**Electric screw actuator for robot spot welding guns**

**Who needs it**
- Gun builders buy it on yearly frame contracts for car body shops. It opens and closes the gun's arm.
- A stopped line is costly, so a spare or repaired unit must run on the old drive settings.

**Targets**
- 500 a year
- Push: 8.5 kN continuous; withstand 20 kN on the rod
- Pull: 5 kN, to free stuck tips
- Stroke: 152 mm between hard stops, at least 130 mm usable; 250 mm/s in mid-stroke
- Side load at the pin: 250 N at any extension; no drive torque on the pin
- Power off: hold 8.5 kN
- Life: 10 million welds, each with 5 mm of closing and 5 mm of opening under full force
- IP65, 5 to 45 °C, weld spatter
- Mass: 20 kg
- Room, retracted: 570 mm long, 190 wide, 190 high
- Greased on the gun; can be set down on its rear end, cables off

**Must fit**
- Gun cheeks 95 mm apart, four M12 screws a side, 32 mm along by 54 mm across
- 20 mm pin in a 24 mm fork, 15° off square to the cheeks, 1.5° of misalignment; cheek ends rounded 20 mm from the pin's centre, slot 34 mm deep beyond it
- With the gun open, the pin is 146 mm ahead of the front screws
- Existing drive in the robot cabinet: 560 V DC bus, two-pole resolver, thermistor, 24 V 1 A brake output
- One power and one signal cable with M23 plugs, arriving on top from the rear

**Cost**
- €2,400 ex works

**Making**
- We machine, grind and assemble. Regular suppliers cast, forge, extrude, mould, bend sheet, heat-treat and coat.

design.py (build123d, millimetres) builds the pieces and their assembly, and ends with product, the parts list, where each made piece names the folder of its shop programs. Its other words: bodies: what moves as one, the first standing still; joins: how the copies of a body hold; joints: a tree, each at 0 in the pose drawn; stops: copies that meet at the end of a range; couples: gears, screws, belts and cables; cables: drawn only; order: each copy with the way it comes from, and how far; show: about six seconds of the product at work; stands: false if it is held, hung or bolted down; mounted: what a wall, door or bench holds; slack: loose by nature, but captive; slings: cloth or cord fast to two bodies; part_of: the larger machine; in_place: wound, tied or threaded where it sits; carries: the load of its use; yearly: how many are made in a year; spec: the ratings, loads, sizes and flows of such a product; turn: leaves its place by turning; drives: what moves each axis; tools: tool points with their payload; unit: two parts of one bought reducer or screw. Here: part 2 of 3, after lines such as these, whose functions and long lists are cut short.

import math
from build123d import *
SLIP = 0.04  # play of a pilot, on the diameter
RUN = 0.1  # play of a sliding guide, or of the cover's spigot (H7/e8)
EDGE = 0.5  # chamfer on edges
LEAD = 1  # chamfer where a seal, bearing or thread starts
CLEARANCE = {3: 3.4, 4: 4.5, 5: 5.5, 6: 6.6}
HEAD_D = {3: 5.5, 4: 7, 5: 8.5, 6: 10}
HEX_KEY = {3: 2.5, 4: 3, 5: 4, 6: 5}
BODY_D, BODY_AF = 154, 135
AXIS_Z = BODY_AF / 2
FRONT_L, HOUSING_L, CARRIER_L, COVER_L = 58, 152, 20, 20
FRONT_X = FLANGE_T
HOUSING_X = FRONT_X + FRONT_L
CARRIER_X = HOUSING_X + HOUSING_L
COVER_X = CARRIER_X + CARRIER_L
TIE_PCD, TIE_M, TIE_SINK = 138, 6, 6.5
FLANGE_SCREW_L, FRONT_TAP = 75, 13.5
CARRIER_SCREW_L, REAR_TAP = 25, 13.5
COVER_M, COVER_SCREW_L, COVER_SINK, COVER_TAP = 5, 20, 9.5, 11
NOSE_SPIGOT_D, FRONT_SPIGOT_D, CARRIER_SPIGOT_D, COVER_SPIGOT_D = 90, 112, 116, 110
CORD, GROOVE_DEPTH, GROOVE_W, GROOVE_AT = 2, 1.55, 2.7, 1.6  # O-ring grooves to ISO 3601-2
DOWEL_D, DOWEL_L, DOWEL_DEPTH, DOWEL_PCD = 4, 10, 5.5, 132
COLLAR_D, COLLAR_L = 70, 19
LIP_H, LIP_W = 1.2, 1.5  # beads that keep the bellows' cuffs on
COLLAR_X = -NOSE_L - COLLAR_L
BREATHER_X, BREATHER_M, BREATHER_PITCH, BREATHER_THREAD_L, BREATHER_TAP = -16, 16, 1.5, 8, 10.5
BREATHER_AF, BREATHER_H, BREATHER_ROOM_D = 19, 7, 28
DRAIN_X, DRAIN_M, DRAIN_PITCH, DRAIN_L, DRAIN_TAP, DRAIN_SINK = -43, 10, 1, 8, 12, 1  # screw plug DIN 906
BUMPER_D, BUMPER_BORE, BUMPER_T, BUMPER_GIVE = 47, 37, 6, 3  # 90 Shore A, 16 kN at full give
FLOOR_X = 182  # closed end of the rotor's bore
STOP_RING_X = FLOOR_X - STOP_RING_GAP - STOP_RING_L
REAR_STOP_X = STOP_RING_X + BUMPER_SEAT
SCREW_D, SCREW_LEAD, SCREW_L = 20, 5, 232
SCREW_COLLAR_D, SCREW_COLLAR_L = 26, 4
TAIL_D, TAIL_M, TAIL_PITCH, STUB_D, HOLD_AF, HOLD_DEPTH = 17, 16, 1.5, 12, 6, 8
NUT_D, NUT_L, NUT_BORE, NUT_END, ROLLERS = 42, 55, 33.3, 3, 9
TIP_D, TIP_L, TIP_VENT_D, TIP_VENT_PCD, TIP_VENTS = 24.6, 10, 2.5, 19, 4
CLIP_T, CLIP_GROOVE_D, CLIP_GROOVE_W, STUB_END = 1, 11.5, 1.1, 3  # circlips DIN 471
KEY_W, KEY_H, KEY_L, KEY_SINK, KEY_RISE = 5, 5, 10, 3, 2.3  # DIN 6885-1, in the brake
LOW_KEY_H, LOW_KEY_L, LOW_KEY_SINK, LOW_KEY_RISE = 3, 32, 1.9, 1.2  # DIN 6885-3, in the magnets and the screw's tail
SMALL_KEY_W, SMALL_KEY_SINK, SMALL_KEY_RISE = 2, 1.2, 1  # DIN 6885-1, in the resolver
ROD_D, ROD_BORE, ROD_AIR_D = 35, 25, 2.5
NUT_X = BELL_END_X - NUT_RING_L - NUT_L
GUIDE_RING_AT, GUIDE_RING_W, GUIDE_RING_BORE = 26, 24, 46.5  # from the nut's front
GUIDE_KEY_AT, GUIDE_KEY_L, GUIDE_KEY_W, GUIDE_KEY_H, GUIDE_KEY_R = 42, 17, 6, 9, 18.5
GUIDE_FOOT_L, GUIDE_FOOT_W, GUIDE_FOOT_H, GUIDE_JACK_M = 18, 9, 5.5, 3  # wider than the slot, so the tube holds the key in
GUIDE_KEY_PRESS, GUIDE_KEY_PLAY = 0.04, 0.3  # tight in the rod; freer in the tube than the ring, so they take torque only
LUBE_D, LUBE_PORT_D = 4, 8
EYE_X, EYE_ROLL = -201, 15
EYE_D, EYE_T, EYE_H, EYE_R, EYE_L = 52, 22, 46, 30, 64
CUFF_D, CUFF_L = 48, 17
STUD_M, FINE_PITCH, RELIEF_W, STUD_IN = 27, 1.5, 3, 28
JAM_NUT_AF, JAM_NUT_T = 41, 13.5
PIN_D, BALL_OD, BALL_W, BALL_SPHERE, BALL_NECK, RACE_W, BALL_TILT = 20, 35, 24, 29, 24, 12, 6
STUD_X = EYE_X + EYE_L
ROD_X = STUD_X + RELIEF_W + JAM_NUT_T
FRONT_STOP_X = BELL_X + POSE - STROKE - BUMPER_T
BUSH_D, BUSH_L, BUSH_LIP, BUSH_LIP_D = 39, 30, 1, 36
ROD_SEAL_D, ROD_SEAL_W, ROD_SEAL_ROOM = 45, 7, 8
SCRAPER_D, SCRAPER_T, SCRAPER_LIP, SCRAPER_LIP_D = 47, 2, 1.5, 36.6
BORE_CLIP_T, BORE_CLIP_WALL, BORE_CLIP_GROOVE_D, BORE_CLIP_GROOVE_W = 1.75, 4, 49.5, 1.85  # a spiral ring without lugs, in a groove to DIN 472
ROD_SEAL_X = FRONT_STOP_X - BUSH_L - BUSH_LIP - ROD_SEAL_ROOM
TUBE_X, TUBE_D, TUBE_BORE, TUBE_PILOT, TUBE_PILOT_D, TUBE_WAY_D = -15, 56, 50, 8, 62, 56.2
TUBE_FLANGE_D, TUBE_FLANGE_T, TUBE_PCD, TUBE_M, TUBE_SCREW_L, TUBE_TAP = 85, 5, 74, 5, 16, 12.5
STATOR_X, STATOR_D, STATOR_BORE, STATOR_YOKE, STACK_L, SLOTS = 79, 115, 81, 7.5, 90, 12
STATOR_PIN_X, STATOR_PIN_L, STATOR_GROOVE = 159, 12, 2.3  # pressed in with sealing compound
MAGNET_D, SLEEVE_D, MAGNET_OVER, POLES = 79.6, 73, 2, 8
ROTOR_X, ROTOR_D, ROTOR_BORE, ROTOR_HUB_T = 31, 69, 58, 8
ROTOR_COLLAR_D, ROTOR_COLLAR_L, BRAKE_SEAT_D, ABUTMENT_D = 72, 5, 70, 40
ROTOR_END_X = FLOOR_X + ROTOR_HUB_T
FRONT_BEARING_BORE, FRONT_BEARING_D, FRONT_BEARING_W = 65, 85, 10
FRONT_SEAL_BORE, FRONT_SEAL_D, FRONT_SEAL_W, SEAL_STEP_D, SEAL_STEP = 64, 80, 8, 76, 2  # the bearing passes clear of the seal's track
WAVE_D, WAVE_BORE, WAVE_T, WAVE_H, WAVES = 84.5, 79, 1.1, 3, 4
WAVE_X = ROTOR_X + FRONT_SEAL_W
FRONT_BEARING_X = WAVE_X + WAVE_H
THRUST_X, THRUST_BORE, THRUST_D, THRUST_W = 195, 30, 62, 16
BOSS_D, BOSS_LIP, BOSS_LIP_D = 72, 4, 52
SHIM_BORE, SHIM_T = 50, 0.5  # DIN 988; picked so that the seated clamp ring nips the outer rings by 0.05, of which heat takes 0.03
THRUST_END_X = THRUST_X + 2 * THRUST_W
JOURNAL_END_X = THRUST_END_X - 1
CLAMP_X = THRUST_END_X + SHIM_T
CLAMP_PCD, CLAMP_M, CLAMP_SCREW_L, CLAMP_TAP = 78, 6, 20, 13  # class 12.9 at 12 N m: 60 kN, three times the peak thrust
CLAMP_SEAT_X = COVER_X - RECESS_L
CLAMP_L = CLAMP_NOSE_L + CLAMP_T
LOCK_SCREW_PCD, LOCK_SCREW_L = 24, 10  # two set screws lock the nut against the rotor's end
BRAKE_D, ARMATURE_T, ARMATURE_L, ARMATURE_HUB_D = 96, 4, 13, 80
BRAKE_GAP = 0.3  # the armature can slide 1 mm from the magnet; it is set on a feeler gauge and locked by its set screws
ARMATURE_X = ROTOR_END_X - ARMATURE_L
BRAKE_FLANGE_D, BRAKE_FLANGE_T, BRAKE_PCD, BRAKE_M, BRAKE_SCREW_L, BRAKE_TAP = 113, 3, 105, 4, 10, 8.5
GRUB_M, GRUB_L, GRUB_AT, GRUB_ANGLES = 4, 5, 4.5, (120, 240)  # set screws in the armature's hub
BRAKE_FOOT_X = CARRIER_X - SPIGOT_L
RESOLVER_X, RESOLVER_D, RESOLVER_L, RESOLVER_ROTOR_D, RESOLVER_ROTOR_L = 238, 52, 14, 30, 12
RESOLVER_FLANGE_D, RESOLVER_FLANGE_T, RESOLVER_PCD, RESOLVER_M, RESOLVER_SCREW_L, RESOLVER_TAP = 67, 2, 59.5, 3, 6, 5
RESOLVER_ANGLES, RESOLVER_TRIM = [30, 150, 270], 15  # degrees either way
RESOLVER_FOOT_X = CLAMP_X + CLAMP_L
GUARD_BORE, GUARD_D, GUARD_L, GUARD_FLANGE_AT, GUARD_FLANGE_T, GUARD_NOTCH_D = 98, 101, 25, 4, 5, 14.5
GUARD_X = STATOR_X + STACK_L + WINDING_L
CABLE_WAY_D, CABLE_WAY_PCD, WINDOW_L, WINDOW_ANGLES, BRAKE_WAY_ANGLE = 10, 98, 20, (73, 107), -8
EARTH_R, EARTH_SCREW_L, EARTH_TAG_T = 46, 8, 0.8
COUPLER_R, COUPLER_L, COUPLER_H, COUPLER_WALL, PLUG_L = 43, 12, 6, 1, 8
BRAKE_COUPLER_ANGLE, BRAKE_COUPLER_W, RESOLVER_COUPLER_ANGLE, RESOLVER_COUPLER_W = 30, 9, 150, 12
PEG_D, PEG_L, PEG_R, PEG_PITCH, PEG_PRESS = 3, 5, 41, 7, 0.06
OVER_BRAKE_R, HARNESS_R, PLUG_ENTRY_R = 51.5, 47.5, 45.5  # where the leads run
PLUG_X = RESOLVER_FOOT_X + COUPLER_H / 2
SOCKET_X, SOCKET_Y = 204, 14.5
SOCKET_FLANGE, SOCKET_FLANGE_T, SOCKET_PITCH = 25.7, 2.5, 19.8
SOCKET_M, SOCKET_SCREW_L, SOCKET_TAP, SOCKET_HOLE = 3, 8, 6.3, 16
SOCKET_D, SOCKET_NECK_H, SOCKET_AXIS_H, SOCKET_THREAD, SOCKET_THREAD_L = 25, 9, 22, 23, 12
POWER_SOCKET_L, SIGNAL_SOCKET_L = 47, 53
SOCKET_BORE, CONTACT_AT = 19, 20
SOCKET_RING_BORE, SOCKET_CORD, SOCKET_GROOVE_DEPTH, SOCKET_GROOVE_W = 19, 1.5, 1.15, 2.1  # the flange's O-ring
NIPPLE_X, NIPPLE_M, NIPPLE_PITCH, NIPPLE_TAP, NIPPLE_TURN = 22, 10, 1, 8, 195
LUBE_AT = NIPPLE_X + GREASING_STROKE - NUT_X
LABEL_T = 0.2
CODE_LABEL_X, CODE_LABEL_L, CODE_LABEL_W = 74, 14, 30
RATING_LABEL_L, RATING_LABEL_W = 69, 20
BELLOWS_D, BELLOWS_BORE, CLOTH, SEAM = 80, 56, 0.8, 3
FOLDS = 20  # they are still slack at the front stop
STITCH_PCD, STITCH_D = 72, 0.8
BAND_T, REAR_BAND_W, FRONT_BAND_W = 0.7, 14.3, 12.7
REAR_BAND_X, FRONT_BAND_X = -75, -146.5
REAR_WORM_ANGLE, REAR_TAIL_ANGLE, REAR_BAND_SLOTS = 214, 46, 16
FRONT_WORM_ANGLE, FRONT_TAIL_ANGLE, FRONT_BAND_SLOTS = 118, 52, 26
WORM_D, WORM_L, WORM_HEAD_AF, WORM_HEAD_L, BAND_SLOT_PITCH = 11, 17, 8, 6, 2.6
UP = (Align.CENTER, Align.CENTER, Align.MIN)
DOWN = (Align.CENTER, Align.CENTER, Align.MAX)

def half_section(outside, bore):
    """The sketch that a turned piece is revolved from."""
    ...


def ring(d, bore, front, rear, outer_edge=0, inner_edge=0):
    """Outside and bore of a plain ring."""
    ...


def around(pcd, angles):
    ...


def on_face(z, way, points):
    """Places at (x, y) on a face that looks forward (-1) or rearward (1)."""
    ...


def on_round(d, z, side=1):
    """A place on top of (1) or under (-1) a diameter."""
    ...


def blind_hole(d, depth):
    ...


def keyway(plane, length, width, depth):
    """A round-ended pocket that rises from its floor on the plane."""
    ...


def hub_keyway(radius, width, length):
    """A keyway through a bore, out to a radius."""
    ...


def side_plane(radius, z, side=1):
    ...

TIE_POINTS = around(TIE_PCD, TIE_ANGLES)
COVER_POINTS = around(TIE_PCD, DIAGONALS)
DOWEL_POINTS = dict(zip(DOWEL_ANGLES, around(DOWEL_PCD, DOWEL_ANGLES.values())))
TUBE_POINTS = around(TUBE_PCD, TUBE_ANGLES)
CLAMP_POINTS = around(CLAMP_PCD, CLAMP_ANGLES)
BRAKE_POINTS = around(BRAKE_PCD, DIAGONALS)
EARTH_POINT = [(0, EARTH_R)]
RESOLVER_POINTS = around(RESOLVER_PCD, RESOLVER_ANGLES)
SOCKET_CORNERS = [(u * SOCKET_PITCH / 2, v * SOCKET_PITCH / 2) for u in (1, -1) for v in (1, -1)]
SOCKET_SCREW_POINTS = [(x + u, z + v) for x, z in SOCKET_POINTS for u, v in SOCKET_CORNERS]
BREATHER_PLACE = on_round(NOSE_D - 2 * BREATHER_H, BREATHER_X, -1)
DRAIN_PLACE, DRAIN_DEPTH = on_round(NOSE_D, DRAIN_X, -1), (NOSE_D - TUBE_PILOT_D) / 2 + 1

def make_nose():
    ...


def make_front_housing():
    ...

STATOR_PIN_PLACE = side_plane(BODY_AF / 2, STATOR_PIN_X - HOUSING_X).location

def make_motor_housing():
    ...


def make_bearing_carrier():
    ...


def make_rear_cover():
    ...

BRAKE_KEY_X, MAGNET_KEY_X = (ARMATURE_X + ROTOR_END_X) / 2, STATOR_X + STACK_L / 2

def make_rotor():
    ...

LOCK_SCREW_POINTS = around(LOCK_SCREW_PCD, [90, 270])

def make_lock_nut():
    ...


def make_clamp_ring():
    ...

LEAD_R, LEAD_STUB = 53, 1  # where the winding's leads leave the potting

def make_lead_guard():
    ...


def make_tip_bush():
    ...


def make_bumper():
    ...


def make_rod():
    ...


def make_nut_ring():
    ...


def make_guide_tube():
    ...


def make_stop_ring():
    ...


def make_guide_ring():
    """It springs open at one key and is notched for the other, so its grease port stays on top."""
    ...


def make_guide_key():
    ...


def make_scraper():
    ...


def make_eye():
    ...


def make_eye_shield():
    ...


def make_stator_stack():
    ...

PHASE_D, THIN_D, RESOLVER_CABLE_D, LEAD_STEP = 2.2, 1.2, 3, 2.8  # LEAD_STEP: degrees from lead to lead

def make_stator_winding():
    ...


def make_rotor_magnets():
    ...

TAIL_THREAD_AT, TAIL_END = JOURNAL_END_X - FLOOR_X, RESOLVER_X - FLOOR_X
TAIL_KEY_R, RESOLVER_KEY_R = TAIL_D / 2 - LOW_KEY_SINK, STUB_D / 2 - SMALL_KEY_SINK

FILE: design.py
def make_roller_screw():
    tip, stub, seat, journal = -SCREW_L - TIP_L, TAIL_END + RESOLVER_ROTOR_L, TAIL_D - SLIP / 2, STUB_D - SLIP / 2
    outside = [(STUB_D, tip - STUB_END, EDGE), (STUB_D, tip - CLIP_GROOVE_W), (CLIP_GROOVE_D, tip - CLIP_GROOVE_W), (CLIP_GROOVE_D, tip), (STUB_D, tip),
               (STUB_D, -SCREW_L), (SCREW_D, -SCREW_L, LEAD), (SCREW_D, -SCREW_COLLAR_L), (SCREW_COLLAR_D, -SCREW_COLLAR_L, EDGE), (SCREW_COLLAR_D, 0, EDGE),
               (seat, 0), (seat, TAIL_THREAD_AT - 2 * LEAD), (TAIL_M, TAIL_THREAD_AT), (TAIL_M, TAIL_END, EDGE), (journal, TAIL_END),
               (journal, stub), (CLIP_GROOVE_D, stub), (CLIP_GROOVE_D, stub + CLIP_GROOVE_W), (journal, stub + CLIP_GROOVE_W), (journal, stub + STUB_END, EDGE)]
    with BuildPart() as screw:
        revolve(half_section(outside, [(0, tip - STUB_END), (0, stub + STUB_END)]), Axis.Z)
        # Both keyways run out at the rear: each key is pushed in there, in plain view, once its hub is on
        add(keyway(side_plane(TAIL_KEY_R, TAIL_THREAD_AT), 2 * LOW_KEY_L, KEY_W, LOW_KEY_H), mode=Mode.SUBTRACT)
        add(keyway(side_plane(RESOLVER_KEY_R, stub), 2 * KEY_L, SMALL_KEY_W, SMALL_KEY_W), mode=Mode.SUBTRACT)
        with BuildSketch(Plane.XY.offset(stub + STUB_END)):  # a hexagon key lines the keyways up, and holds the screw while its lock nut is tightened
            RegularPolygon(HOLD_AF / 2, 6, major_radius=False, rotation=30)
        extrude(amount=-HOLD_DEPTH, mode=Mode.SUBTRACT)
    return screw.part


def make_roller_nut():
    roller = (NUT_BORE - SCREW_D) / 2
    with BuildPart() as nut:
        revolve(half_section(*ring(NUT_D - SLIP / 2, NUT_BORE, 0, NUT_L, EDGE)), Axis.Z)
        for front in (0, NUT_L - NUT_END):  # carrier rings
            revolve(half_section(*ring(NUT_BORE, SCREW_D, front, front + NUT_END)), Axis.Z)
        with PolarLocations((SCREW_D + roller) / 2, ROLLERS, start_angle=30):
            Cylinder(roller / 2 + 0.45, NUT_L, align=UP)  # the rollers' threads engage screw and nut
        Hole(SCREW_D / 2)
        for side in (1, -1):
            add(keyway(side_plane(GUIDE_KEY_R, GUIDE_KEY_AT, side), GUIDE_FOOT_L + 2 * EDGE, GUIDE_FOOT_W + GUIDE_KEY_PRESS + SLIP, GUIDE_KEY_H), mode=Mode.SUBTRACT)
        with Locations(on_round(NUT_D, LUBE_AT)):
            blind_hole(LUBE_D, (NUT_D - NUT_BORE) / 2 + EDGE)
    return nut.part


def bearing_ring(bore, d, width, outer):
    """The inner or outer ring of a sealed ball bearing, with its raceway."""
    pitch, ball = (bore + d) / 2, 0.28 * (d - bore)
    sizes = (d, pitch + 0.6 * ball) if outer else (pitch - 0.6 * ball, bore)
    with BuildPart() as race:
        revolve(half_section(*ring(*sizes, 0, width, EDGE * outer, EDGE * (not outer))), Axis.Z)
        with Locations((0, 0, width / 2)):
            Torus(pitch / 2, 0.505 * ball, mode=Mode.SUBTRACT)
        if outer:  # its two seals
            for front in (EDGE, width - 2 * EDGE):
                revolve(half_section(*ring(sizes[1], pitch - 0.6 * ball + 2 * RUN, front, front + EDGE)), Axis.Z)
    return race.part


def bearing_balls(bore, d, width, count):
    pitch, ball = (bore + d) / 2, 0.28 * (d - bore)
    with BuildPart() as balls:
        with Locations((0, 0, width / 2)):
            with PolarLocations(pitch / 2, count):
                Sphere(ball / 2)
        revolve(half_section(*ring(pitch + 0.25 * ball, pitch - 0.25 * ball, width / 2 - 0.2 * ball, width / 2 + 0.2 * ball)), Axis.Z)  # cage
    return balls.part


def make_thrust_outer_ring():
    return bearing_ring(THRUST_BORE, THRUST_D, THRUST_W, True)


def make_thrust_inner_ring():
    return bearing_ring(THRUST_BORE, THRUST_D, THRUST_W, False)


def make_thrust_balls():
    return bearing_balls(THRUST_BORE, THRUST_D, THRUST_W, 13)


def make_shim():
    with BuildPart() as shim:
        Cylinder((THRUST_D - RUN) / 2, SHIM_T, align=UP)
        Hole((SHIM_BORE + RUN) / 2)
    return shim.part


def make_front_outer_ring():
    return bearing_ring(FRONT_BEARING_BORE, FRONT_BEARING_D, FRONT_BEARING_W, True)


def make_front_inner_ring():
    return bearing_ring(FRONT_BEARING_BORE, FRONT_BEARING_D, FRONT_BEARING_W, False)


def make_front_balls():
    return bearing_balls(FRONT_BEARING_BORE, FRONT_BEARING_D, FRONT_BEARING_W, 24)


def make_wave_spring():
    """Four waves, 4.7 mm high when free."""
    step = 180 / WAVES
    with BuildPart() as spring:
        for k in range(2 * WAVES):
            low = (WAVE_H - WAVE_T) * (k % 2)
            high = WAVE_H - WAVE_T - low
            at = lambda angle, z: half_section(*ring(WAVE_D, WAVE_BORE, z, z + WAVE_T)).rotate(Axis.Z, k * step + angle)
            revolve(at(0, low), Axis.Z, step / 3)
            loft([at(step / 3, low), at(step * 2 / 3, (low + high) / 2), at(step, high)])
    return spring.part


def make_brake_magnet():
    length = BRAKE_FOOT_X - ROTOR_END_X - BRAKE_GAP
    with BuildPart() as brake:
        with BuildSketch():
            Circle(BRAKE_FLANGE_D / 2)
            with Locations((0, BRAKE_FLANGE_D / 2)):  # the leads pass here
                Rectangle(BRAKE_D * 0.6, BRAKE_FLANGE_D - BRAKE_D + 12, mode=Mode.SUBTRACT)
            with Locations(*around(BRAKE_PCD, [BRAKE_WAY_ANGLE])):  # and its own leads here
                Circle(CABLE_WAY_D / 2, mode=Mode.SUBTRACT)
            with Locations(*BRAKE_POINTS):
                Circle(CLEARANCE[BRAKE_M] / 2, mode=Mode.SUBTRACT)
        extrude(amount=-BRAKE_FLANGE_T)
        Cylinder(BRAKE_D / 2, length, align=DOWN)
        Hole(BOSS_D / 2)
        chamfer(brake.edges().filter_by(GeomType.CIRCLE).filter_by(lambda e: abs(e.radius - BOSS_D / 2) < 0.01), EDGE)
        middle = (BRAKE_D + BOSS_D) / 2
        revolve(half_section(*ring(middle + 3, middle - 3, -length, 1 - length)), Axis.Z, mode=Mode.SUBTRACT)  # between the two poles
    return brake.part


GRUB_PLACES = [Rot(0, 0, angle) * side_plane(BRAKE_SEAT_D / 2 - SLIP / 4 + GRUB_L, GRUB_AT).location for angle in GRUB_ANGLES]


def make_brake_armature():
    outside = [(ARMATURE_HUB_D, 0, EDGE), (ARMATURE_HUB_D, ARMATURE_L - ARMATURE_T), (BRAKE_D, ARMATURE_L - ARMATURE_T), (BRAKE_D, ARMATURE_L)]
    with BuildPart() as armature:
        revolve(half_section(outside, [(BRAKE_SEAT_D, 0, EDGE), (BRAKE_SEAT_D, ARMATURE_L)]), Axis.Z)
        hub_keyway(BRAKE_SEAT_D / 2 + KEY_RISE, KEY_W, ARMATURE_L)
        with Locations(*GRUB_PLACES):
            Cylinder(GRUB_M / 2, 3 * GRUB_L, mode=Mode.SUBTRACT)
    return armature.part


def make_resolver_stator():
    foot = RESOLVER_FOOT_X - RESOLVER_X
    body = RESOLVER_D - SLIP
    outside = [(body, 0, EDGE), (body, foot), (RESOLVER_FLANGE_D, foot), (RESOLVER_FLANGE_D, foot + RESOLVER_FLANGE_T), (body, foot + RESOLVER_FLANGE_T), (body, RESOLVER_L, EDGE)]
    with BuildPart() as stator:
        revolve(half_section(outside, [(RESOLVER_ROTOR_D + 0.6, 0), (RESOLVER_ROTOR_D + 0.6, RESOLVER_L)]), Axis.Z)
        with BuildSketch(Plane.XY.offset(foot)):  # slots for setting the null
            for angle in RESOLVER_ANGLES:
                SlotArc(Edge.make_circle(RESOLVER_PCD / 2, start_angle=angle - RESOLVER_TRIM, end_angle=angle + RESOLVER_TRIM), CLEARANCE[RESOLVER_M])
        extrude(amount=RESOLVER_FLANGE_T, mode=Mode.SUBTRACT)
    return stator.part


def make_resolver_rotor():
    with BuildPart() as rotor:
        revolve(half_section(*ring(RESOLVER_ROTOR_D, STUB_D, 0, RESOLVER_ROTOR_L, EDGE, 0.3)), Axis.Z)
        hub_keyway(STUB_D / 2 + SMALL_KEY_RISE, SMALL_KEY_W, RESOLVER_ROTOR_L)
    return rotor.part


def plug_section(width, play=0):
    """A plug's cross-section, with the rib that keys it."""
    high = COUPLER_H - 2 * COUPLER_WALL
    with BuildSketch(Plane.XZ) as section:
        with Locations((0, COUPLER_H / 2)):
            Rectangle(width - 2 * COUPLER_WALL + play, high + play)
        with Locations((0, COUPLER_H - COUPLER_WALL)):
            Rectangle(width / 4 + play, COUPLER_WALL + play)
    return section.sketch


def make_coupler(width):
    """A socket at either end, and two pegs underneath."""
    with BuildPart() as coupler:
        Box(width, COUPLER_L, COUPLER_H, align=UP)
        for end in (1, -1):
            extrude(Pos(Y=end * COUPLER_L / 2) * plug_section(width, RUN), amount=PLUG_L / 2, both=True, mode=Mode.SUBTRACT)
        with Locations(*[(PEG_R - COUPLER_R, side * PEG_PITCH / 2) for side in (1, -1)]):
            Cylinder((PEG_D + PEG_PRESS) / 2, PEG_L, align=DOWN)
        chamfer(coupler.edges().group_by(Axis.Z)[0], 0.3)
    return coupler.part


def make_plug(width):
    with BuildPart() as plug:
        extrude(plug_section(width), amount=PLUG_L / 2, both=True)
    return plug.part


# ---------------------------------------------------------------- bought pieces: bearings, seals and fasteners

def make_rod_bush():
    with BuildPart() as bush:
        revolve(half_section(*ring(BUSH_D, ROD_D, 0, BUSH_L, EDGE, EDGE)), Axis.Z)
    return bush.part


def make_rod_seal():
    r, w, h = ROD_D / 2, (ROD_SEAL_D - ROD_D) / 2, ROD_SEAL_W
    cup = [(0.5, 0.55), (0.3, 1), (0.12, 1), (-0.01, 0.82), (0.05, 0.4), (0.02, 0.06), (0.07, 0), (0.93, 0), (0.98, 0.06), (0.95, 0.4), (1, 0.82), (0.88, 1), (0.7, 1)]
    with BuildPart() as seal:
        with BuildSketch(Plane.XZ):
            Polygon(*[(r + a * w, b * h) for a, b in cup], align=None)
        revolve(axis=Axis.Z)
    return seal.part


def lip_seal(shaft, d, width):
    """A rotary shaft seal; its open side faces +z."""
    r, h = shaft / 2, (d - shaft) / 2
    case = [(0.93, 0), (1, 0.1), (1, 0.9), (0.93, 1), (0.76, 1), (0.72, 0.95), (0.72, 0.28)]
    lip = [(0.3, 0.28), (0.25, 0.42), (0.3, 0.56), (0.36, 0.8), (0.3, 0.95), (0.23, 0.95), (0, 0.72), (0.205, 0.28), (0.22, 0)]
    with BuildPart() as seal:
        with BuildSketch(Plane.XZ):
            Polygon(*[(r + a * h, b * width) for a, b in case], *[(r + a * width, b * width) for a, b in lip], align=None)
        revolve(axis=Axis.Z)
    return seal.part


def make_front_seal():
    return lip_seal(FRONT_SEAL_BORE, FRONT_SEAL_D, FRONT_SEAL_W)


def o_ring_bore(spigot_d):
    return spigot_d - 2 * CORD


def make_o_ring(bore, cord=CORD):
    with BuildPart() as o_ring:
        Torus((bore + cord) / 2, cord / 2)
    return o_ring.part


def make_ball_race():
    with BuildPart() as race:
        revolve(half_section(*ring(BALL_OD, PIN_D, -RACE_W / 2, RACE_W / 2, EDGE)), Axis.Z)
        Sphere((BALL_SPHERE + SLIP) / 2, mode=Mode.SUBTRACT)
    return race.part


def make_ball():
    with BuildPart() as ball:
        Sphere(BALL_SPHERE / 2)
        Cylinder(BALL_NECK / 2, BALL_W)
        Hole(PIN_D / 2)
        ends = ball.edges().filter_by(GeomType.CIRCLE).group_by(Axis.Z)
        chamfer(ends[0] + ends[-1], EDGE)
    return ball.part


def make_shaft_clip():
    with BuildPart() as clip:
        with BuildSketch():
            Circle(CLIP_GROOVE_D / 2 + 1.7)
            with Locations(*around(CLIP_GROOVE_D + 3.2, [252, 288])):
                Circle(1.7)
                Circle(0.85, mode=Mode.SUBTRACT)
            Circle(CLIP_GROOVE_D / 2, mode=Mode.SUBTRACT)
            Rectangle(1.2, STUB_D, align=(Align.CENTER, Align.MAX), mode=Mode.SUBTRACT)
        extrude(amount=CLIP_T)
    return clip.part


def make_bore_clip():
    bore = BORE_CLIP_GROOVE_D - 2 * BORE_CLIP_WALL
    with BuildPart() as clip:
        Cylinder(BORE_CLIP_GROOVE_D / 2, BORE_CLIP_T, align=UP)
        Hole(bore / 2)
        with Locations((0, -BORE_CLIP_GROOVE_D / 2, 0)):  # a screwdriver lifts its end out by this notch
            Box(BORE_CLIP_WALL, BORE_CLIP_WALL, BORE_CLIP_T / 2, align=UP, mode=Mode.SUBTRACT)
    return clip.part


def make_parallel_key(width, height, length):
    return keyway(Plane.XY, length, width, height)


def make_dowel(length):
    with BuildPart() as dowel:
        Cylinder(DOWEL_D / 2, length, align=UP)
        chamfer(dowel.edges().filter_by(GeomType.CIRCLE), 0.4)
    return dowel.part


def make_cap_screw(m, length):
    with BuildPart() as screw:
        Cylinder(HEAD_D[m] / 2, m, align=UP)
        chamfer(screw.edges().group_by(Axis.Z)[-1], 0.08 * m)
        Cylinder(m / 2, length, align=DOWN)
        chamfer(screw.edges().group_by(Axis.Z)[0], 0.1 * m)
        with BuildSketch(Plane.XY.offset(m)):
            RegularPolygon(HEX_KEY[m] / 2, 6, major_radius=False)
        extrude(amount=-0.55 * m, mode=Mode.SUBTRACT)
    return screw.part


def make_jam_nut():
    with BuildPart() as nut:
        revolve(half_section(*ring(JAM_NUT_AF + 7, STUD_M, 0, JAM_NUT_T, 3.5)), Axis.Z)
        with BuildSketch():
            RegularPolygon(JAM_NUT_AF / 2, 6, major_radius=False)
        extrude(amount=JAM_NUT_T, mode=Mode.INTERSECT)
    return nut.part


def make_set_screw(length):
    with BuildPart() as screw:
        Cylinder(GRUB_M / 2, length, align=DOWN)
        chamfer(screw.edges().filter_by(GeomType.CIRCLE), 0.45)
        with BuildSketch():
            RegularPolygon(GRUB_M / 4, 6, major_radius=False)
        extrude(amount=-GRUB_L / 2, mode=Mode.SUBTRACT)
    return screw.part


def make_socket_screw():
    """Button head, ISO 7380."""
    rim, crown, height = 2.85, 1.15, 1.65
    with BuildPart() as screw:
        with BuildSketch(Plane.XZ):
            with BuildLine():
                Polyline((crown, height), (0, height), (0, 0), (rim, 0), (rim, 0.25))
                RadiusArc((rim, 0.25), (crown, height), -3)
            make_face()
        revolve(axis=Axis.Z)
        Cylinder(SOCKET_M / 2, SOCKET_SCREW_L, align=DOWN)
        chamfer(screw.edges().group_by(Axis.Z)[0], 0.35)
        with BuildSketch(Plane.XY.offset(height)):
            RegularPolygon(1, 6, major_radius=False)
        extrude(amount=-1.1, mode=Mode.SUBTRACT)
    return screw.part


EARTH_BARREL_AT, EARTH_BARREL_L = 8.5, 6


def make_earth_tag():
    """A ring terminal with its crimp barrel bent down."""
    with BuildPart() as tag:
        with BuildSketch():
            Circle(HEAD_D[BRAKE_M] / 2)
            Rectangle(EARTH_BARREL_AT, 3.4, align=(Align.MIN, Align.CENTER))
            Circle(CLEARANCE[BRAKE_M] / 2, mode=Mode.SUBTRACT)
        extrude(amount=EARTH_TAG_T)
        with Locations((EARTH_BARREL_AT, 0, EARTH_TAG_T)):
            Cylinder(1.8, EARTH_BARREL_L, align=DOWN)
    return tag.part


# ---------------------------------------------------------------- bought pieces: fittings on the outside

def make_socket_base():
    with BuildPart() as base:
        with BuildSketch():
            RectangleRounded(SOCKET_FLANGE, SOCKET_FLANGE, 2.9)
        extrude(amount=SOCKET_FLANGE_T)
        Cylinder(SOCKET_D / 2, SOCKET_NECK_H, align=UP)
        chamfer(base.edges().group_by(Axis.Z)[-1], EDGE)
        with Locations(*on_face(SOCKET_NECK_H, 1, SOCKET_CORNERS)):
            blind_hole(6, SOCKET_NECK_H - SOCKET_FLANGE_T)
            blind_hole(CLEARANCE[SOCKET_M], SOCKET_NECK_H)
        with Locations((0, 0, SOCKET_NECK_H)):
            blind_hole(SOCKET_BORE + 1, SOCKET_NECK_H / 2)
            blind_hole(SOCKET_HOLE + 1, SOCKET_NECK_H)
        middle = SOCKET_RING_BORE + SOCKET_CORD
        revolve(half_section(*ring(middle + SOCKET_GROOVE_W, middle - SOCKET_GROOVE_W, 0, SOCKET_GROOVE_DEPTH)), Axis.Z, mode=Mode.SUBTRACT)
    return base.part


BARREL = Plane((0, 0, SOCKET_AXIS_H), x_dir=(0, 1, 0), z_dir=(1, 0, 0))
HATCH = Plane((-0.5, 0, SOCKET_AXIS_H + 0.5), x_dir=(1, 0, 1), z_dir=(-1, 0, 1))
HATCH_L, HATCH_W, HATCH_RIM, HATCH_SEAL_T = 33.5, 23.6, 2.8, 1.2


def elbow_tube(d, low, length):
    """An upright and a level tube that meet in a mitre."""
    with BuildPart() as tube:
        with BuildLine():
            Polyline((0, 0, low), (0, 0, SOCKET_AXIS_H), (length, 0, SOCKET_AXIS_H))
        with BuildSketch(Plane.XY.offset(low)):
            Circle(d / 2)
        sweep(transition=Transition.RIGHT)
    return tube.part


def elbow_shell(length):
    """The elbow that turns in the base, with its M23 x 1 mouth."""
    shoulder = length - SOCKET_THREAD_L
    with BuildPart() as shell:
        add(elbow_tube(SOCKET_D - 2, SOCKET_NECK_H, shoulder - 2))
        with Locations((0, 0, SOCKET_NECK_H)):
            Cylinder((SOCKET_BORE + 1) / 2, SOCKET_NECK_H / 2, align=DOWN)
        mouth = [(SOCKET_D, 16, EDGE), (SOCKET_D, shoulder - 2, EDGE), (SOCKET_THREAD - 2, shoulder - 2), (SOCKET_THREAD - 2, shoulder - 1),
                 (SOCKET_D, shoulder - 1, 0.3), (SOCKET_D, shoulder + 1, 0.3), (SOCKET_THREAD, shoulder + 1),  # a collar behind the seam
                 (SOCKET_THREAD, length - 3), (SOCKET_THREAD - 1, length - 2.5), (SOCKET_THREAD - 1, length, EDGE)]
        revolve(BARREL * half_section(mouth, [(0, 16), (0, length)]), Axis(BARREL.origin, BARREL.z_dir))
        add(elbow_tube(SOCKET_HOLE + 1, 0, CONTACT_AT), mode=Mode.SUBTRACT)
        with Locations(BARREL.offset(length)):
            blind_hole(SOCKET_BORE, length - CONTACT_AT)
    return shell.part


def make_power_elbow():
    with BuildPart() as elbow:
        add(elbow_shell(POWER_SOCKET_L))
        split(bisect_by=HATCH.offset(12.5), keep=Keep.BOTTOM)  # the knee is cut off
        with Locations((0, 0, SOCKET_AXIS_H + SOCKET_D / 2 - 1.5)):  # flat on the crown
            Box(POWER_SOCKET_L, SOCKET_D, 3, align=UP, mode=Mode.SUBTRACT)
        with Locations(*[(21, side * (SOCKET_D / 2 + 0.5), SOCKET_AXIS_H) for side in (1, -1)]):  # spanner notches
            Box(5, 4, SOCKET_D, mode=Mode.SUBTRACT)
    return elbow.part


def make_signal_elbow():
    with BuildPart() as elbow:
        add(elbow_shell(SIGNAL_SOCKET_L))
        split(bisect_by=HATCH, keep=Keep.BOTTOM)
        with BuildSketch(HATCH):  # rim of the wiring hatch
            Ellipse(HATCH_L / 2, HATCH_W / 2)
            Ellipse(HATCH_L / 2 - HATCH_RIM, HATCH_W / 2 - HATCH_RIM, mode=Mode.SUBTRACT)
        extrude(amount=-2)
        with Locations((27, 0, SOCKET_AXIS_H + SOCKET_D / 2)):  # catch of the cap
            Box(12, 7, 3)
        for side in (1, -1):
            with Locations(Plane((19, side * (SOCKET_D / 2 - 1.5), SOCKET_AXIS_H), z_dir=(0, side, 0))):  # the cap's pivots
                Cylinder(4.5, 2.5, align=UP)
            with Locations(Plane((19, side * (SOCKET_D / 2 + 1), SOCKET_AXIS_H), z_dir=(0, side, 0))):  # their dished heads
                blind_hole(5, 0.6)
            with Locations((31.5, side * SOCKET_D / 2, SOCKET_AXIS_H)):  # the cap's arms lie in these grooves
                Box(14, 1.6, 1.2, mode=Mode.SUBTRACT)
        with Locations(Plane((3, -SOCKET_D / 2, SOCKET_NECK_H + 3), z_dir=(0, -1, 0))):  # socket of the screw that locks the swivel
            blind_hole(2, 3)
    return elbow.part


def make_signal_cap_seal():
    with BuildPart() as seal:
        with BuildSketch(HATCH):
            Ellipse(HATCH_L / 2 - 0.3, HATCH_W / 2 - 0.3)
            Ellipse(HATCH_L / 2 - HATCH_RIM, HATCH_W / 2 - HATCH_RIM, mode=Mode.SUBTRACT)
        extrude(amount=HATCH_SEAL_T)
    return seal.part


def make_signal_cap():  # closes the wiring hatch
    with BuildPart() as cap:
        for inset, rise in ((1.5, 0), (3, 2)):
            with BuildSketch(HATCH.offset(0.85 * HATCH_SEAL_T + rise)):
                Ellipse(HATCH_L / 2 - inset, HATCH_W / 2 - inset)
        loft()
    return cap.part


def contact_insert(length, pins, pin_d):
    with BuildPart() as insert:
        with Locations(BARREL.offset(CONTACT_AT)):
            Cylinder(SOCKET_BORE / 2, 10, align=UP)
            with PolarLocations(SOCKET_BORE / 3, pins):
                Cylinder(pin_d / 2, length - CONTACT_AT - 3, align=UP)
    return insert.part


def make_power_contacts():
    return contact_insert(POWER_SOCKET_L, 6, 2)


def make_signal_contacts():
    return contact_insert(SIGNAL_SOCKET_L, 12, 1)


NIPPLE_THREAD_L, NIPPLE_AF, NIPPLE_HEX_H, NIPPLE_NECK_D, NIPPLE_BALL_D, NIPPLE_BALL_Z = 5.5, 11, 5, 8, 11, 11


def make_grease_nipple():
    head = [(6.5, 0), (6.5, 6.4), (4.9, 7), (4.9, 8.6), (6.5, 9.8), (6.5, 11), (3.6, 13)]
    lean = Plane((0, 0, NIPPLE_BALL_Z), x_dir=(0, 1, 0), z_dir=(1, 0, 1))
    with BuildPart() as nipple:
        Cylinder(NIPPLE_M / 2, NIPPLE_THREAD_L, align=DOWN)
        Cylinder(NIPPLE_AF / 2 - EDGE, 1.5, align=UP)
        with BuildSketch(Plane.XY.offset(1.5)):
            RegularPolygon(NIPPLE_AF / 2, 6, major_radius=False)
        extrude(amount=NIPPLE_HEX_H - 1.5)
        with BuildSketch(Plane.XZ):  # the hexagon's corners are turned off
            Polygon((NIPPLE_AF / 2 - 0.2, NIPPLE_HEX_H), (NIPPLE_AF / 2 + 1.5, NIPPLE_HEX_H - 1), (NIPPLE_AF / 2 + 1.5, NIPPLE_HEX_H), align=None)
        revolve(axis=Axis.Z, mode=Mode.SUBTRACT)
        Cylinder(NIPPLE_NECK_D / 2, NIPPLE_BALL_Z, align=UP)
        with Locations((0, 0, NIPPLE_BALL_Z)):
            Sphere(NIPPLE_BALL_D / 2)
        revolve(lean * half_section(head, [(2, 0), (2, 13)]), Axis(lean.origin, lean.z_dir))
        with Locations(lean.offset(12)):
            Sphere(1.1)  # check ball
        with Locations((0, 0, NIPPLE_BALL_Z)):
            blind_hole(2.5, NIPPLE_BALL_Z + NIPPLE_THREAD_L)
    return nipple.part

def make_breather():
    hex_h, bore = BREATHER_H - 3, BREATHER_M - 5
    with BuildPart() as breather:
        Cylinder(BREATHER_M / 2, BREATHER_THREAD_L, align=DOWN)
        chamfer(breather.edges().group_by(Axis.Z)[0], LEAD)
        with BuildSketch():
            RegularPolygon(BREATHER_AF / 2, 6, major_radius=False)
        extrude(amount=hex_h)
        Cylinder(BREATHER_M / 2, BREATHER_H, align=UP)  # splash cap
        chamfer(breather.edges().group_by(Axis.Z)[-1], EDGE)
        with Locations((0, 0, hex_h + 1.5)):
            blind_hole(bore, hex_h + 1.5 + BREATHER_THREAD_L)
            with PolarLocations(bore / 2, 6):
                Box(bore, 3, 1.2, align=DOWN, mode=Mode.SUBTRACT)
    return breather.part


def make_drain_plug():
    with BuildPart() as plug:
        Cylinder(DRAIN_M / 2, DRAIN_L, align=DOWN)
        chamfer(plug.edges().group_by(Axis.Z)[0] + plug.edges().group_by(Axis.Z)[-1], 0.6 * DRAIN_PITCH)
        with BuildSketch():
            RegularPolygon(DRAIN_M / 4, 6, major_radius=False)
        extrude(amount=-DRAIN_L / 2, mode=Mode.SUBTRACT)
    return plug.part


def make_label(length, width):
    with BuildPart() as label:
        with BuildSketch():
            RectangleRounded(length, width, 1.5, align=(Align.MIN, Align.CENTER))
        extrude(amount=LABEL_T)
    return label.part


def cuff(seat, start, lip, way):
    """Outside and bore of a cuff that runs from start, on its seat, over the bead that begins at lip."""
    bead, end = seat + 2 * LIP_H + 4 * RUN, lip + way * LIP_W
    bore = [(seat, start), (seat, lip), (bead, lip), (bead, end)]
    outside = [(seat + 2 * CLOTH, start), (seat + 2 * CLOTH, lip - way * CLOTH / 2), (bead + 2 * CLOTH, lip - way * CLOTH / 2), (bead + 2 * CLOTH, end - way * CLOTH)]
    return outside[::way], bore[::way]


def make_bellows():
    """Cloth rings, sewn at the inner and outer edge in turn, and the rear cuff."""
    first, last = STUD_X + CLOTH - COLLAR_X, -2
    pitch, seam = (last - first) / (FOLDS - 1), BELLOWS_D - 2 * SEAM
    outside, bore = [(CUFF_D, first - CLOTH)], [(CUFF_D, first)]
    for k in range(FOLDS):
        z = first + k * pitch
        outside += [(seam, z - CLOTH), (BELLOWS_D, z - CLOTH / 4), (BELLOWS_D, z + CLOTH / 4), (seam, z + CLOTH)]
        bore += [(seam - CLOTH, z)]
        if k < FOLDS - 1:
            outside += [(BELLOWS_BORE + SEAM, z + pitch / 2)]
            bore += [(BELLOWS_BORE, z + pitch / 2 - CLOTH), (BELLOWS_BORE, z + pitch / 2 + CLOTH)]
    rear_outside, rear_bore = cuff(COLLAR_D, COLLAR_L - EDGE, LIP_W, -1)
    with BuildPart() as bellows:
        revolve(half_section(outside + rear_outside, bore + rear_bore), Axis.Z)
        with Locations((0, 0, first - CLOTH)):  # the first ring's row of stitches
            Torus(STITCH_PCD / 2, STITCH_D / 2)
    return bellows.part


def make_front_cuff():
    """A cuff whose hem is sewn to the first ring."""
    outside, bore = cuff(CUFF_D, EDGE - CUFF_L, -LIP_W, 1)
    hem = BELLOWS_BORE + 2 * SEAM
    with BuildPart() as front_cuff:
        revolve(half_section(outside + [(hem, -CLOTH), (hem, 0)], bore), Axis.Z)
        with Locations((0, 0, -CLOTH)):  # its row of stitches
            Torus((hem - SEAM) / 2, STITCH_D / 2)
    return front_cuff.part


def band_bore(seat):
    return seat + 1.5 * CLOTH  # it squeezes the cuff by a quarter


def make_clamp_band(seat, width, tail, slots):
    """A slotted band whose tail laps over toward -y."""
    bore = band_bore(seat)
    d = bore + 2 * BAND_T
    step = math.degrees(2 * BAND_SLOT_PITCH / d)
    with BuildPart() as band:
        revolve(half_section(*ring(d, bore, -width / 2, width / 2)), Axis.Z)
        revolve(half_section(*ring(d + 2 * BAND_T, bore, -width / 2, width / 2)).rotate(Axis.Z, -tail), Axis.Z, tail)
        with PolarLocations(d / 2, slots, start_angle=step - tail, angular_range=slots * step):
            Box(6 * BAND_T, 0.45 * BAND_SLOT_PITCH, width / 2, mode=Mode.SUBTRACT)
    return band.part


def make_clamp_worm(seat, width):
    """The housing on the band at +x, and its screw with the head toward -y."""
    radius = band_bore(seat) / 2 + 2 * BAND_T
    worm = Plane((radius + WORM_D / 2 - BAND_T, 0, 0), x_dir=(0, 0, 1), z_dir=(0, -1, 0))
    with BuildPart() as housing:
        with Locations((radius, 0, 0)):
            Box(3.5, WORM_L, width + 1)  # saddle
            Box(WORM_D / 2 - BAND_T, WORM_L, WORM_D - 0.2, align=(Align.MIN, Align.CENTER, Align.CENTER))
        with Locations(worm):
            Cylinder(WORM_D / 2, WORM_L)
            Cylinder(WORM_D / 4, WORM_L + 5)
        with Locations(worm.offset(WORM_L / 2)):
            Cylinder(WORM_D / 2 - 0.7, 2, align=UP)
        with BuildSketch(worm.offset(WORM_L / 2 + 2)):
            RegularPolygon(WORM_HEAD_AF / 2, 6, major_radius=False)
        extrude(amount=WORM_HEAD_L - 2)
        with Locations(worm.offset(WORM_L / 2 + WORM_HEAD_L)):
            Box(1.2, WORM_D, 3.6, mode=Mode.SUBTRACT)  # screwdriver slot
        Cylinder(radius, 2 * width, mode=Mode.SUBTRACT)
    return housing.part


# ---------------------------------------------------------------- places

def station(x, turn=0):
    """Place of a round piece whose origin is at x."""
    return Plane((x, 0, AXIS_Z), x_dir=(0, 1, 0), z_dir=(1, 0, 0)).location * Rot(0, 0, turn)


def reversed_at(x):
    return station(x) * Rot(0, 180, 0)


def screws_at(x, way, points):
    """Places of screws whose heads bear at x and look forward (-1) or rearward (1)."""
    return [station(x) * place for place in on_face(0, way, points)]


def on_roof(x, y, turn=0, lift=0):
    return Location((x, y, BODY_AF + lift), (0, 0, turn))


def coupler_place(angle):
    return station(RESOLVER_FOOT_X, angle) * Pos(COUPLER_R, 0)


def plug_places(angle):
    """The plug of the unit's own lead, and that of the lead from the socket, which comes from the top."""
    top = 1 if angle < 90 else -1
    return [coupler_place(angle) * Pos(0, end * COUPLER_L / 2) for end in (-top, top)]


EYE_PLACE = station(EYE_X, EYE_ROLL)
PIN_PLACE = EYE_PLACE * side_plane(0, 0).location
GROOVE_MID = GROOVE_AT + GROOVE_W / 2

if __name__ == "__main__":
    bumper, guide_key, shield, dowel = make_bumper(), make_guide_key(), make_eye_shield(), make_dowel(DOWEL_L)
    thrust_outer, thrust_inner, thrust_balls = make_thrust_outer_ring(), make_thrust_inner_ring(), make_thrust_balls()
    socket_base, socket_screw, shaft_clip = make_socket_base(), make_socket_screw(), make_shaft_clip()
    low_key, brake_plug, resolver_plug = make_parallel_key(KEY_W, LOW_KEY_H, LOW_KEY_L), make_plug(BRAKE_COUPLER_W), make_plug(RESOLVER_COUPLER_W)
    flange_screw, carrier_screw = make_cap_screw(TIE_M, FLANGE_SCREW_L), make_cap_screw(TIE_M, CARRIER_SCREW_L)
    clamp_screw = make_cap_screw(CLAMP_M, CLAMP_SCREW_L)
    cover_screw, tube_screw = make_cap_screw(COVER_M, COVER_SCREW_L), make_cap_screw(TUBE_M, TUBE_SCREW_L)
    brake_screw, resolver_screw = make_cap_screw(BRAKE_M, BRAKE_SCREW_L), make_cap_screw(RESOLVER_M, RESOLVER_SCREW_L)
    set_screw, lock_screw = make_set_screw(GRUB_L), make_set_screw(LOCK_SCREW_L)
    socket_o_ring = make_o_ring(SOCKET_RING_BORE, SOCKET_CORD)
    thrust_xs = (THRUST_X, THRUST_X + THRUST_W)
    tip_x = FLOOR_X - SCREW_L - TIP_L
    assembly = Compound(children=[
        station(0) * make_nose(),  # Nose-1
        station(FRONT_X) * make_front_housing(),  # Front housing-1
        station(HOUSING_X) * make_motor_housing(),  # Motor housing-1
        station(CARRIER_X) * make_bearing_carrier(),  # Bearing carrier-1
        station(COVER_X) * make_rear_cover(),  # Rear cover-1
        *[place * flange_screw for place in screws_at(TIE_SINK, -1, TIE_POINTS)],  # Flange screw
        *[place * carrier_screw for place in screws_at(COVER_X - TIE_SINK, 1, TIE_POINTS)],  # Carrier screw
        *[place * cover_screw for place in screws_at(COVER_X + COVER_L - COVER_SINK, 1, COVER_POINTS)],  # Cover screw
        *[station(x - DOWEL_L / 2) * Pos(*point) * dowel for x, point in DOWEL_POINTS.items()],  # Dowel
        station(FRONT_X - GROOVE_MID) * make_o_ring(o_ring_bore(NOSE_SPIGOT_D)),  # Nose O-ring-1
        station(HOUSING_X + GROOVE_MID) * make_o_ring(o_ring_bore(FRONT_SPIGOT_D)),  # Housing O-ring-1
        station(CARRIER_X - GROOVE_MID) * make_o_ring(o_ring_bore(CARRIER_SPIGOT_D)),  # Carrier O-ring-1
        station(COVER_X - GROOVE_MID) * make_o_ring(o_ring_bore(COVER_SPIGOT_D)),  # Cover O-ring-1
        station(STATOR_X) * make_stator_stack(),  # Stator stack-1
        station(STATOR_X) * make_stator_winding(),  # Stator winding-1
        station(HOUSING_X) * STATOR_PIN_PLACE * Pos(Z=-STATOR_PIN_L) * make_dowel(STATOR_PIN_L),  # Stator pin-1
        station(GUARD_X) * make_lead_guard(),  # Lead guard-1
        station(STATOR_X - MAGNET_OVER) * make_rotor_magnets(),  # Rotor magnets-1
        station(0) * side_plane(ROTOR_D / 2 - LOW_KEY_SINK, MAGNET_KEY_X).location * low_key,  # Magnet key-1
        station(ROTOR_X) * make_rotor(),  # Rotor-1
        *[station(x) * thrust_outer for x in thrust_xs],  # Thrust bearing outer ring
        *[station(x) * thrust_inner for x in thrust_xs],  # Thrust bearing inner ring
        *[station(x) * thrust_balls for x in thrust_xs],  # Thrust bearing balls
        station(FRONT_BEARING_X) * make_front_outer_ring(),  # Front bearing outer ring-1
        station(FRONT_BEARING_X) * make_front_inner_ring(),  # Front bearing inner ring-1
        station(FRONT_BEARING_X) * make_front_balls(),  # Front bearing balls-1
        station(WAVE_X) * make_wave_spring(),  # Wave spring-1
        reversed_at(WAVE_X) * make_front_seal(),  # Front shaft seal-1
        station(THRUST_END_X) * make_shim(),  # Shim-1
        station(CLAMP_X) * make_clamp_ring(),  # Clamp ring-1
        *[place * clamp_screw for place in screws_at(CLAMP_X + CLAMP_L, 1, CLAMP_POINTS)],  # Clamp ring screw
        station(THRUST_END_X) * make_lock_nut(),  # Lock nut-1
        *[place * lock_screw for place in screws_at(JOURNAL_END_X + LOCK_SCREW_L, 1, LOCK_SCREW_POINTS)],  # Lock nut set screw
        station(BRAKE_FOOT_X) * make_brake_magnet(),  # Brake magnet-1
        station(ARMATURE_X) * make_brake_armature(),  # Brake armature-1
        station(0) * side_plane(BRAKE_SEAT_D / 2 - KEY_SINK, BRAKE_KEY_X).location * make_parallel_key(KEY_W, KEY_H, KEY_L),  # Brake key-1
        *[station(ARMATURE_X) * place * set_screw for place in GRUB_PLACES],  # Armature set screw
        *[place * brake_screw for place in screws_at(BRAKE_FOOT_X - BRAKE_FLANGE_T, -1, BRAKE_POINTS)],  # Brake screw
        coupler_place(BRAKE_COUPLER_ANGLE) * make_coupler(BRAKE_COUPLER_W),  # Brake coupler-1
        *[place * brake_plug for place in plug_places(BRAKE_COUPLER_ANGLE)],  # Brake plug
        station(CLAMP_SEAT_X) * Pos(0, EARTH_R) * make_earth_tag(),  # Earth tag-1
        screws_at(CLAMP_SEAT_X + EARTH_TAG_T, 1, EARTH_POINT)[0] * make_cap_screw(BRAKE_M, EARTH_SCREW_L),  # Earth screw-1
        station(RESOLVER_X) * make_resolver_stator(),  # Resolver stator-1
        station(RESOLVER_X) * make_resolver_rotor(),  # Resolver rotor-1
        *[place * resolver_screw for place in screws_at(RESOLVER_FOOT_X + RESOLVER_FLANGE_T, 1, RESOLVER_POINTS)],  # Resolver screw
        station(RESOLVER_X) * side_plane(RESOLVER_KEY_R, RESOLVER_ROTOR_L - KEY_L / 2).location * make_parallel_key(SMALL_KEY_W, SMALL_KEY_W, KEY_L),  # Resolver key-1
        coupler_place(RESOLVER_COUPLER_ANGLE) * make_coupler(RESOLVER_COUPLER_W),  # Resolver coupler-1
        *[place * resolver_plug for place in plug_places(RESOLVER_COUPLER_ANGLE)],  # Resolver plug
        station(FLOOR_X) * make_roller_screw(),  # Roller screw-1
        station(JOURNAL_END_X) * side_plane(TAIL_KEY_R, -LOW_KEY_L / 2).location * low_key,  # Tail key-1
        station(tip_x) * make_tip_bush(),  # Tip bush-1
        *[station(x) * shaft_clip for x in (tip_x - CLIP_T, RESOLVER_X + RESOLVER_ROTOR_L)],  # Shaft circlip
        station(NUT_X) * make_roller_nut(),  # Roller nut-1
        station(NUT_X + NUT_L) * make_nut_ring(),  # Nut ring-1
        station(ROD_X) * make_rod(),  # Rod-1
        station(NUT_X + GUIDE_RING_AT + RUN) * make_guide_ring(),  # Guide ring-1
        *[station(NUT_X) * side_plane(GUIDE_KEY_R, GUIDE_KEY_AT, side).location * guide_key for side in (-1, 1)],  # Guide key
        station(TUBE_X) * make_guide_tube(),  # Guide tube-1
        *[place * tube_screw for place in screws_at(TUBE_X + TUBE_FLANGE_T, 1, TUBE_POINTS)],  # Guide tube screw
        station(STOP_RING_X) * make_stop_ring(),  # Stop ring-1
        *[station(x) * bumper for x in (FRONT_STOP_X, REAR_STOP_X - BUMPER_T)],  # Bumper
        station(FRONT_STOP_X - BUSH_L) * make_rod_bush(),  # Rod bush-1
        station(ROD_SEAL_X) * make_rod_seal(),  # Rod seal-1
        station(ROD_SEAL_X - SCRAPER_T) * make_scraper(),  # Scraper-1
        station(ROD_SEAL_X - SCRAPER_T - BORE_CLIP_T) * make_bore_clip(),  # Bore circlip-1
        station(ROD_X - JAM_NUT_T) * make_jam_nut(),  # Jam nut-1
        EYE_PLACE * make_eye(),  # Eye-1
        *[EYE_PLACE * side_plane(-EYE_T / 2, 0, side).location * shield for side in (-1, 1)],  # Eye shield
        PIN_PLACE * make_ball_race(),  # Eye bearing race-1
        PIN_PLACE * make_ball(),  # Eye bearing ball-1
        station(COLLAR_X) * make_bellows(),  # Bellows-1
        station(STUD_X) * make_front_cuff(),  # Bellows cuff-1
        station(REAR_BAND_X, REAR_WORM_ANGLE) * make_clamp_band(COLLAR_D, REAR_BAND_W, REAR_TAIL_ANGLE, REAR_BAND_SLOTS),  # Rear clamp band-1
        station(REAR_BAND_X, REAR_WORM_ANGLE) * make_clamp_worm(COLLAR_D, REAR_BAND_W),  # Rear clamp worm-1
        station(FRONT_BAND_X, FRONT_WORM_ANGLE) * make_clamp_band(CUFF_D, FRONT_BAND_W, FRONT_TAIL_ANGLE, FRONT_BAND_SLOTS),  # Front clamp band-1
        station(FRONT_BAND_X, FRONT_WORM_ANGLE) * make_clamp_worm(CUFF_D, FRONT_BAND_W),  # Front clamp worm-1
        *[on_roof(SOCKET_X, y, lift=SOCKET_GROOVE_DEPTH / 2) * socket_o_ring for y in (SOCKET_Y, -SOCKET_Y)],  # Socket O-ring
        on_roof(SOCKET_X, SOCKET_Y) * socket_base,  # Power socket base-1
        on_roof(SOCKET_X, SOCKET_Y) * make_power_elbow(),  # Power socket elbow-1
        on_roof(SOCKET_X, SOCKET_Y) * make_power_contacts(),  # Power socket contacts-1
        on_roof(SOCKET_X, -SOCKET_Y) * socket_base,  # Signal socket base-1
        on_roof(SOCKET_X, -SOCKET_Y) * make_signal_elbow(),  # Signal socket elbow-1
        on_roof(SOCKET_X, -SOCKET_Y) * make_signal_contacts(),  # Signal socket contacts-1
        on_roof(SOCKET_X, -SOCKET_Y) * make_signal_cap_seal(),  # Signal socket seal-1
        on_roof(SOCKET_X, -SOCKET_Y) * make_signal_cap(),  # Signal socket cap-1
        *[on_roof(HOUSING_X + z, y, lift=SOCKET_FLANGE_T) * socket_screw for y, z in SOCKET_SCREW_POINTS],  # Socket screw
        on_roof(NIPPLE_X, 0, NIPPLE_TURN) * make_grease_nipple(),  # Grease nipple-1
        station(0) * BREATHER_PLACE * make_breather(),  # Breather-1
        station(0) * DRAIN_PLACE * Pos(Z=-DRAIN_SINK) * make_drain_plug(),  # Drain plug-1
        on_roof(CODE_LABEL_X, 0) * make_label(CODE_LABEL_L, CODE_LABEL_W),  # Code label-1
        on_roof(CODE_LABEL_X + CODE_LABEL_L, 0) * make_label(RATING_LABEL_L, RATING_LABEL_W),  # Rating label-1
    ])


# ---------------------------------------------------------------- the product

def copies(name, count):
    return [f"{name}-{k + 1}" for k in range(count)]


def made(folder, material, finish, *threads):
    return {"folder": folder, "material": material, "finish": finish, **({"threads": list(threads)} if threads else {})}


def unit(name, material, finish, grams, *threads):
    return {"bought": name, "material": material, "finish": finish, "grams": grams, **({"threads": list(threads)} if threads else {})}


def springy(piece):
    return {**piece, "flexible": True}


def cap_screw(m, length):
    return {"bought": f"ISO4762 M{m}x{length}", "finish": "blackened steel"}


def thread(male, d, pitch, start, end):
    return {"male": male, "d": d, "pitch": pitch, "from": [0, 0, start], "to": [0, 0, end]}


def put(names, way, travel):
    return {"put": names if isinstance(names, list) else [names], "from": way, "travel": travel}


def outward(angle):
    return [0, math.cos(math.radians(angle)), math.sin(math.radians(angle))]


def plug_in(name, angle):
    """Laid in front of its socket, then pushed home."""
    return {"put": [name], "path": [[(PLUG_L / 2 + EDGE) * way for way in outward(angle)], [2 * COUPLER_H, 0, 0]]}


def bearing(name, k):
    return [f"{name} {part}-{k}" for part in ("outer ring", "inner ring", "balls")]


def lead(d, colour, *points):
    """A wire through (x, y, height above the axis, direction)."""
    return {"d": d, "finish": colour + " plastic", "through": [["frame", [x, y, AXIS_Z + z], way] for x, y, z, way in points]}


def from_contact(y, drop_x, bend, rise=0):
    """From the back of a socket's contacts round its elbow, and down into the housing."""
    z = AXIS_Z + SOCKET_AXIS_H + rise
    return [(SOCKET_X + CONTACT_AT, y, z, FRONT), (drop_x + bend, y, z, FRONT), (drop_x, y, z - bend, BELOW)]


def height_at(radius, y):
    return math.sqrt(radius ** 2 - y ** 2)


def polar(x, radius, angle, way):
    return (x, *around(2 * radius, [angle])[0], way)


def winding_lead(d, colour, y, z):
    bend, drop_x = 8, SOCKET_X - 3
    return lead(d, colour, *from_contact(y, drop_x, bend, 3), (drop_x, y, z + bend, BELOW), (drop_x - bend, y, z, FRONT), (GUARD_X + LEAD_STUB, y, z, FRONT))


def to_window(y, drop_x, bend, rise):
    """From a socket's contacts, over the guard and the brake, into the carrier's window."""
    z = height_at(OVER_BRAKE_R, y)
    return [*from_contact(y, drop_x, bend, rise), (drop_x, y, z + bend, BELOW), (drop_x + bend, y, z, REAR), (BRAKE_FOOT_X, y, z, REAR)]


def into_plug(x, angle, sense):
    """The back of a coupler's plug, reached by turning one way (1) or the other (-1) about the axis."""
    _, y, z = Vector(0, PLUG_ENTRY_R, -sense * (COUPLER_L + PLUG_L) / 2).rotate(Axis.X, angle)
    return (x, y, z, outward(angle + 90 * sense))


def round_to_plug(start, x, bend, angle):
    """Out of the carrier at the angle start, and round outside the clamp ring's screws to the coupler at angle."""
    sense = 1 if angle > start else -1
    level = start + sense * math.degrees(bend / HARNESS_R)
    return [polar(CLAMP_SEAT_X, HARNESS_R, start, REAR), polar(x - bend, HARNESS_R, start, REAR),
            polar(x, HARNESS_R, level, outward(level + 90 * sense)), into_plug(x, angle, sense)]


def earth_lead():
    barrel = (CLAMP_SEAT_X + EARTH_TAG_T - EARTH_BARREL_L, EARTH_BARREL_AT, EARTH_R, REAR)
    return lead(PHASE_D, "green", *to_window(SOCKET_Y - 4, SOCKET_X + 1, 8, -1), barrel)


def brake_leads(colour, side):
    """From the power socket to the coupler, and from the magnet to the coupler."""
    x, bend, exit_x, angle = PLUG_X - side * THIN_D * 0.7, 4, GUARD_X + GUARD_L + 2, BRAKE_WAY_ANGLE + side
    feed = [*to_window(SOCKET_Y + 2 + side, SOCKET_X + 3, 6, -3), *round_to_plug(WINDOW_ANGLES[0] - 2 - 1.2 * side, x, 6, BRAKE_COUPLER_ANGLE)]
    own = [polar(exit_x, BRAKE_D / 2, angle, outward(angle)), polar(exit_x + bend, BRAKE_D / 2 + bend, angle, REAR), *round_to_plug(angle, x, 6, BRAKE_COUPLER_ANGLE)]
    return [lead(THIN_D, colour, *feed), lead(THIN_D, colour, *own)]


def resolver_leads():
    """From the signal socket to the coupler, and from the resolver to the coupler, with slack for its trim."""
    bend, x, angle = 10, PLUG_X + 2, RESOLVER_COUPLER_ANGLE + 65
    level = angle - math.degrees(math.asin(bend / (HARNESS_R - bend)))
    feed = [*to_window(-SOCKET_Y, SOCKET_X, bend, 0), *round_to_plug(WINDOW_ANGLES[1], PLUG_X, bend, RESOLVER_COUPLER_ANGLE)]
    own = [polar(x, RESOLVER_D / 2, angle, outward(angle)), polar(x, height_at(HARNESS_R - bend, bend), angle, outward(angle)),
           polar(x, HARNESS_R, level, outward(level - 90)), into_plug(PLUG_X, RESOLVER_COUPLER_ANGLE, -1)]
    return [lead(RESOLVER_CABLE_D, "grey", *feed), lead(RESOLVER_CABLE_D, "grey", *own)]


FRONT, REAR, ABOVE, BELOW, NEAR, FAR = [-1, 0, 0], [1, 0, 0], [0, 0, 1], [0, 0, -1], [0, -1, 0], [0, 1, 0]
PIN_AXIS, PIN_BACK = outward(EYE_ROLL), outward(EYE_ROLL + 180)
EYE_CENTRE = [EYE_X, 0, AXIS_Z]
ALUMINIUM, ALLOY_STEEL, STEEL, ACETAL = "aluminium 6061-T6", "alloy steel 42CrMo4", "steel C45", "acetal (POM)"
BARE, BLACK, PLATED = "#d6d5c8 aluminium", "#46474a paint", "#aaa88e metal"
MOTOR = "frameless servo motor 115 x 90, 8 poles, 560 V DC bus, 9.5 N m at 6.7 A, 20 N m at 15 A, 3500 rpm, with thermistor"
ROLLER_SCREW = "planetary roller screw and nut 20 x 5, ends machined, 74 kN"
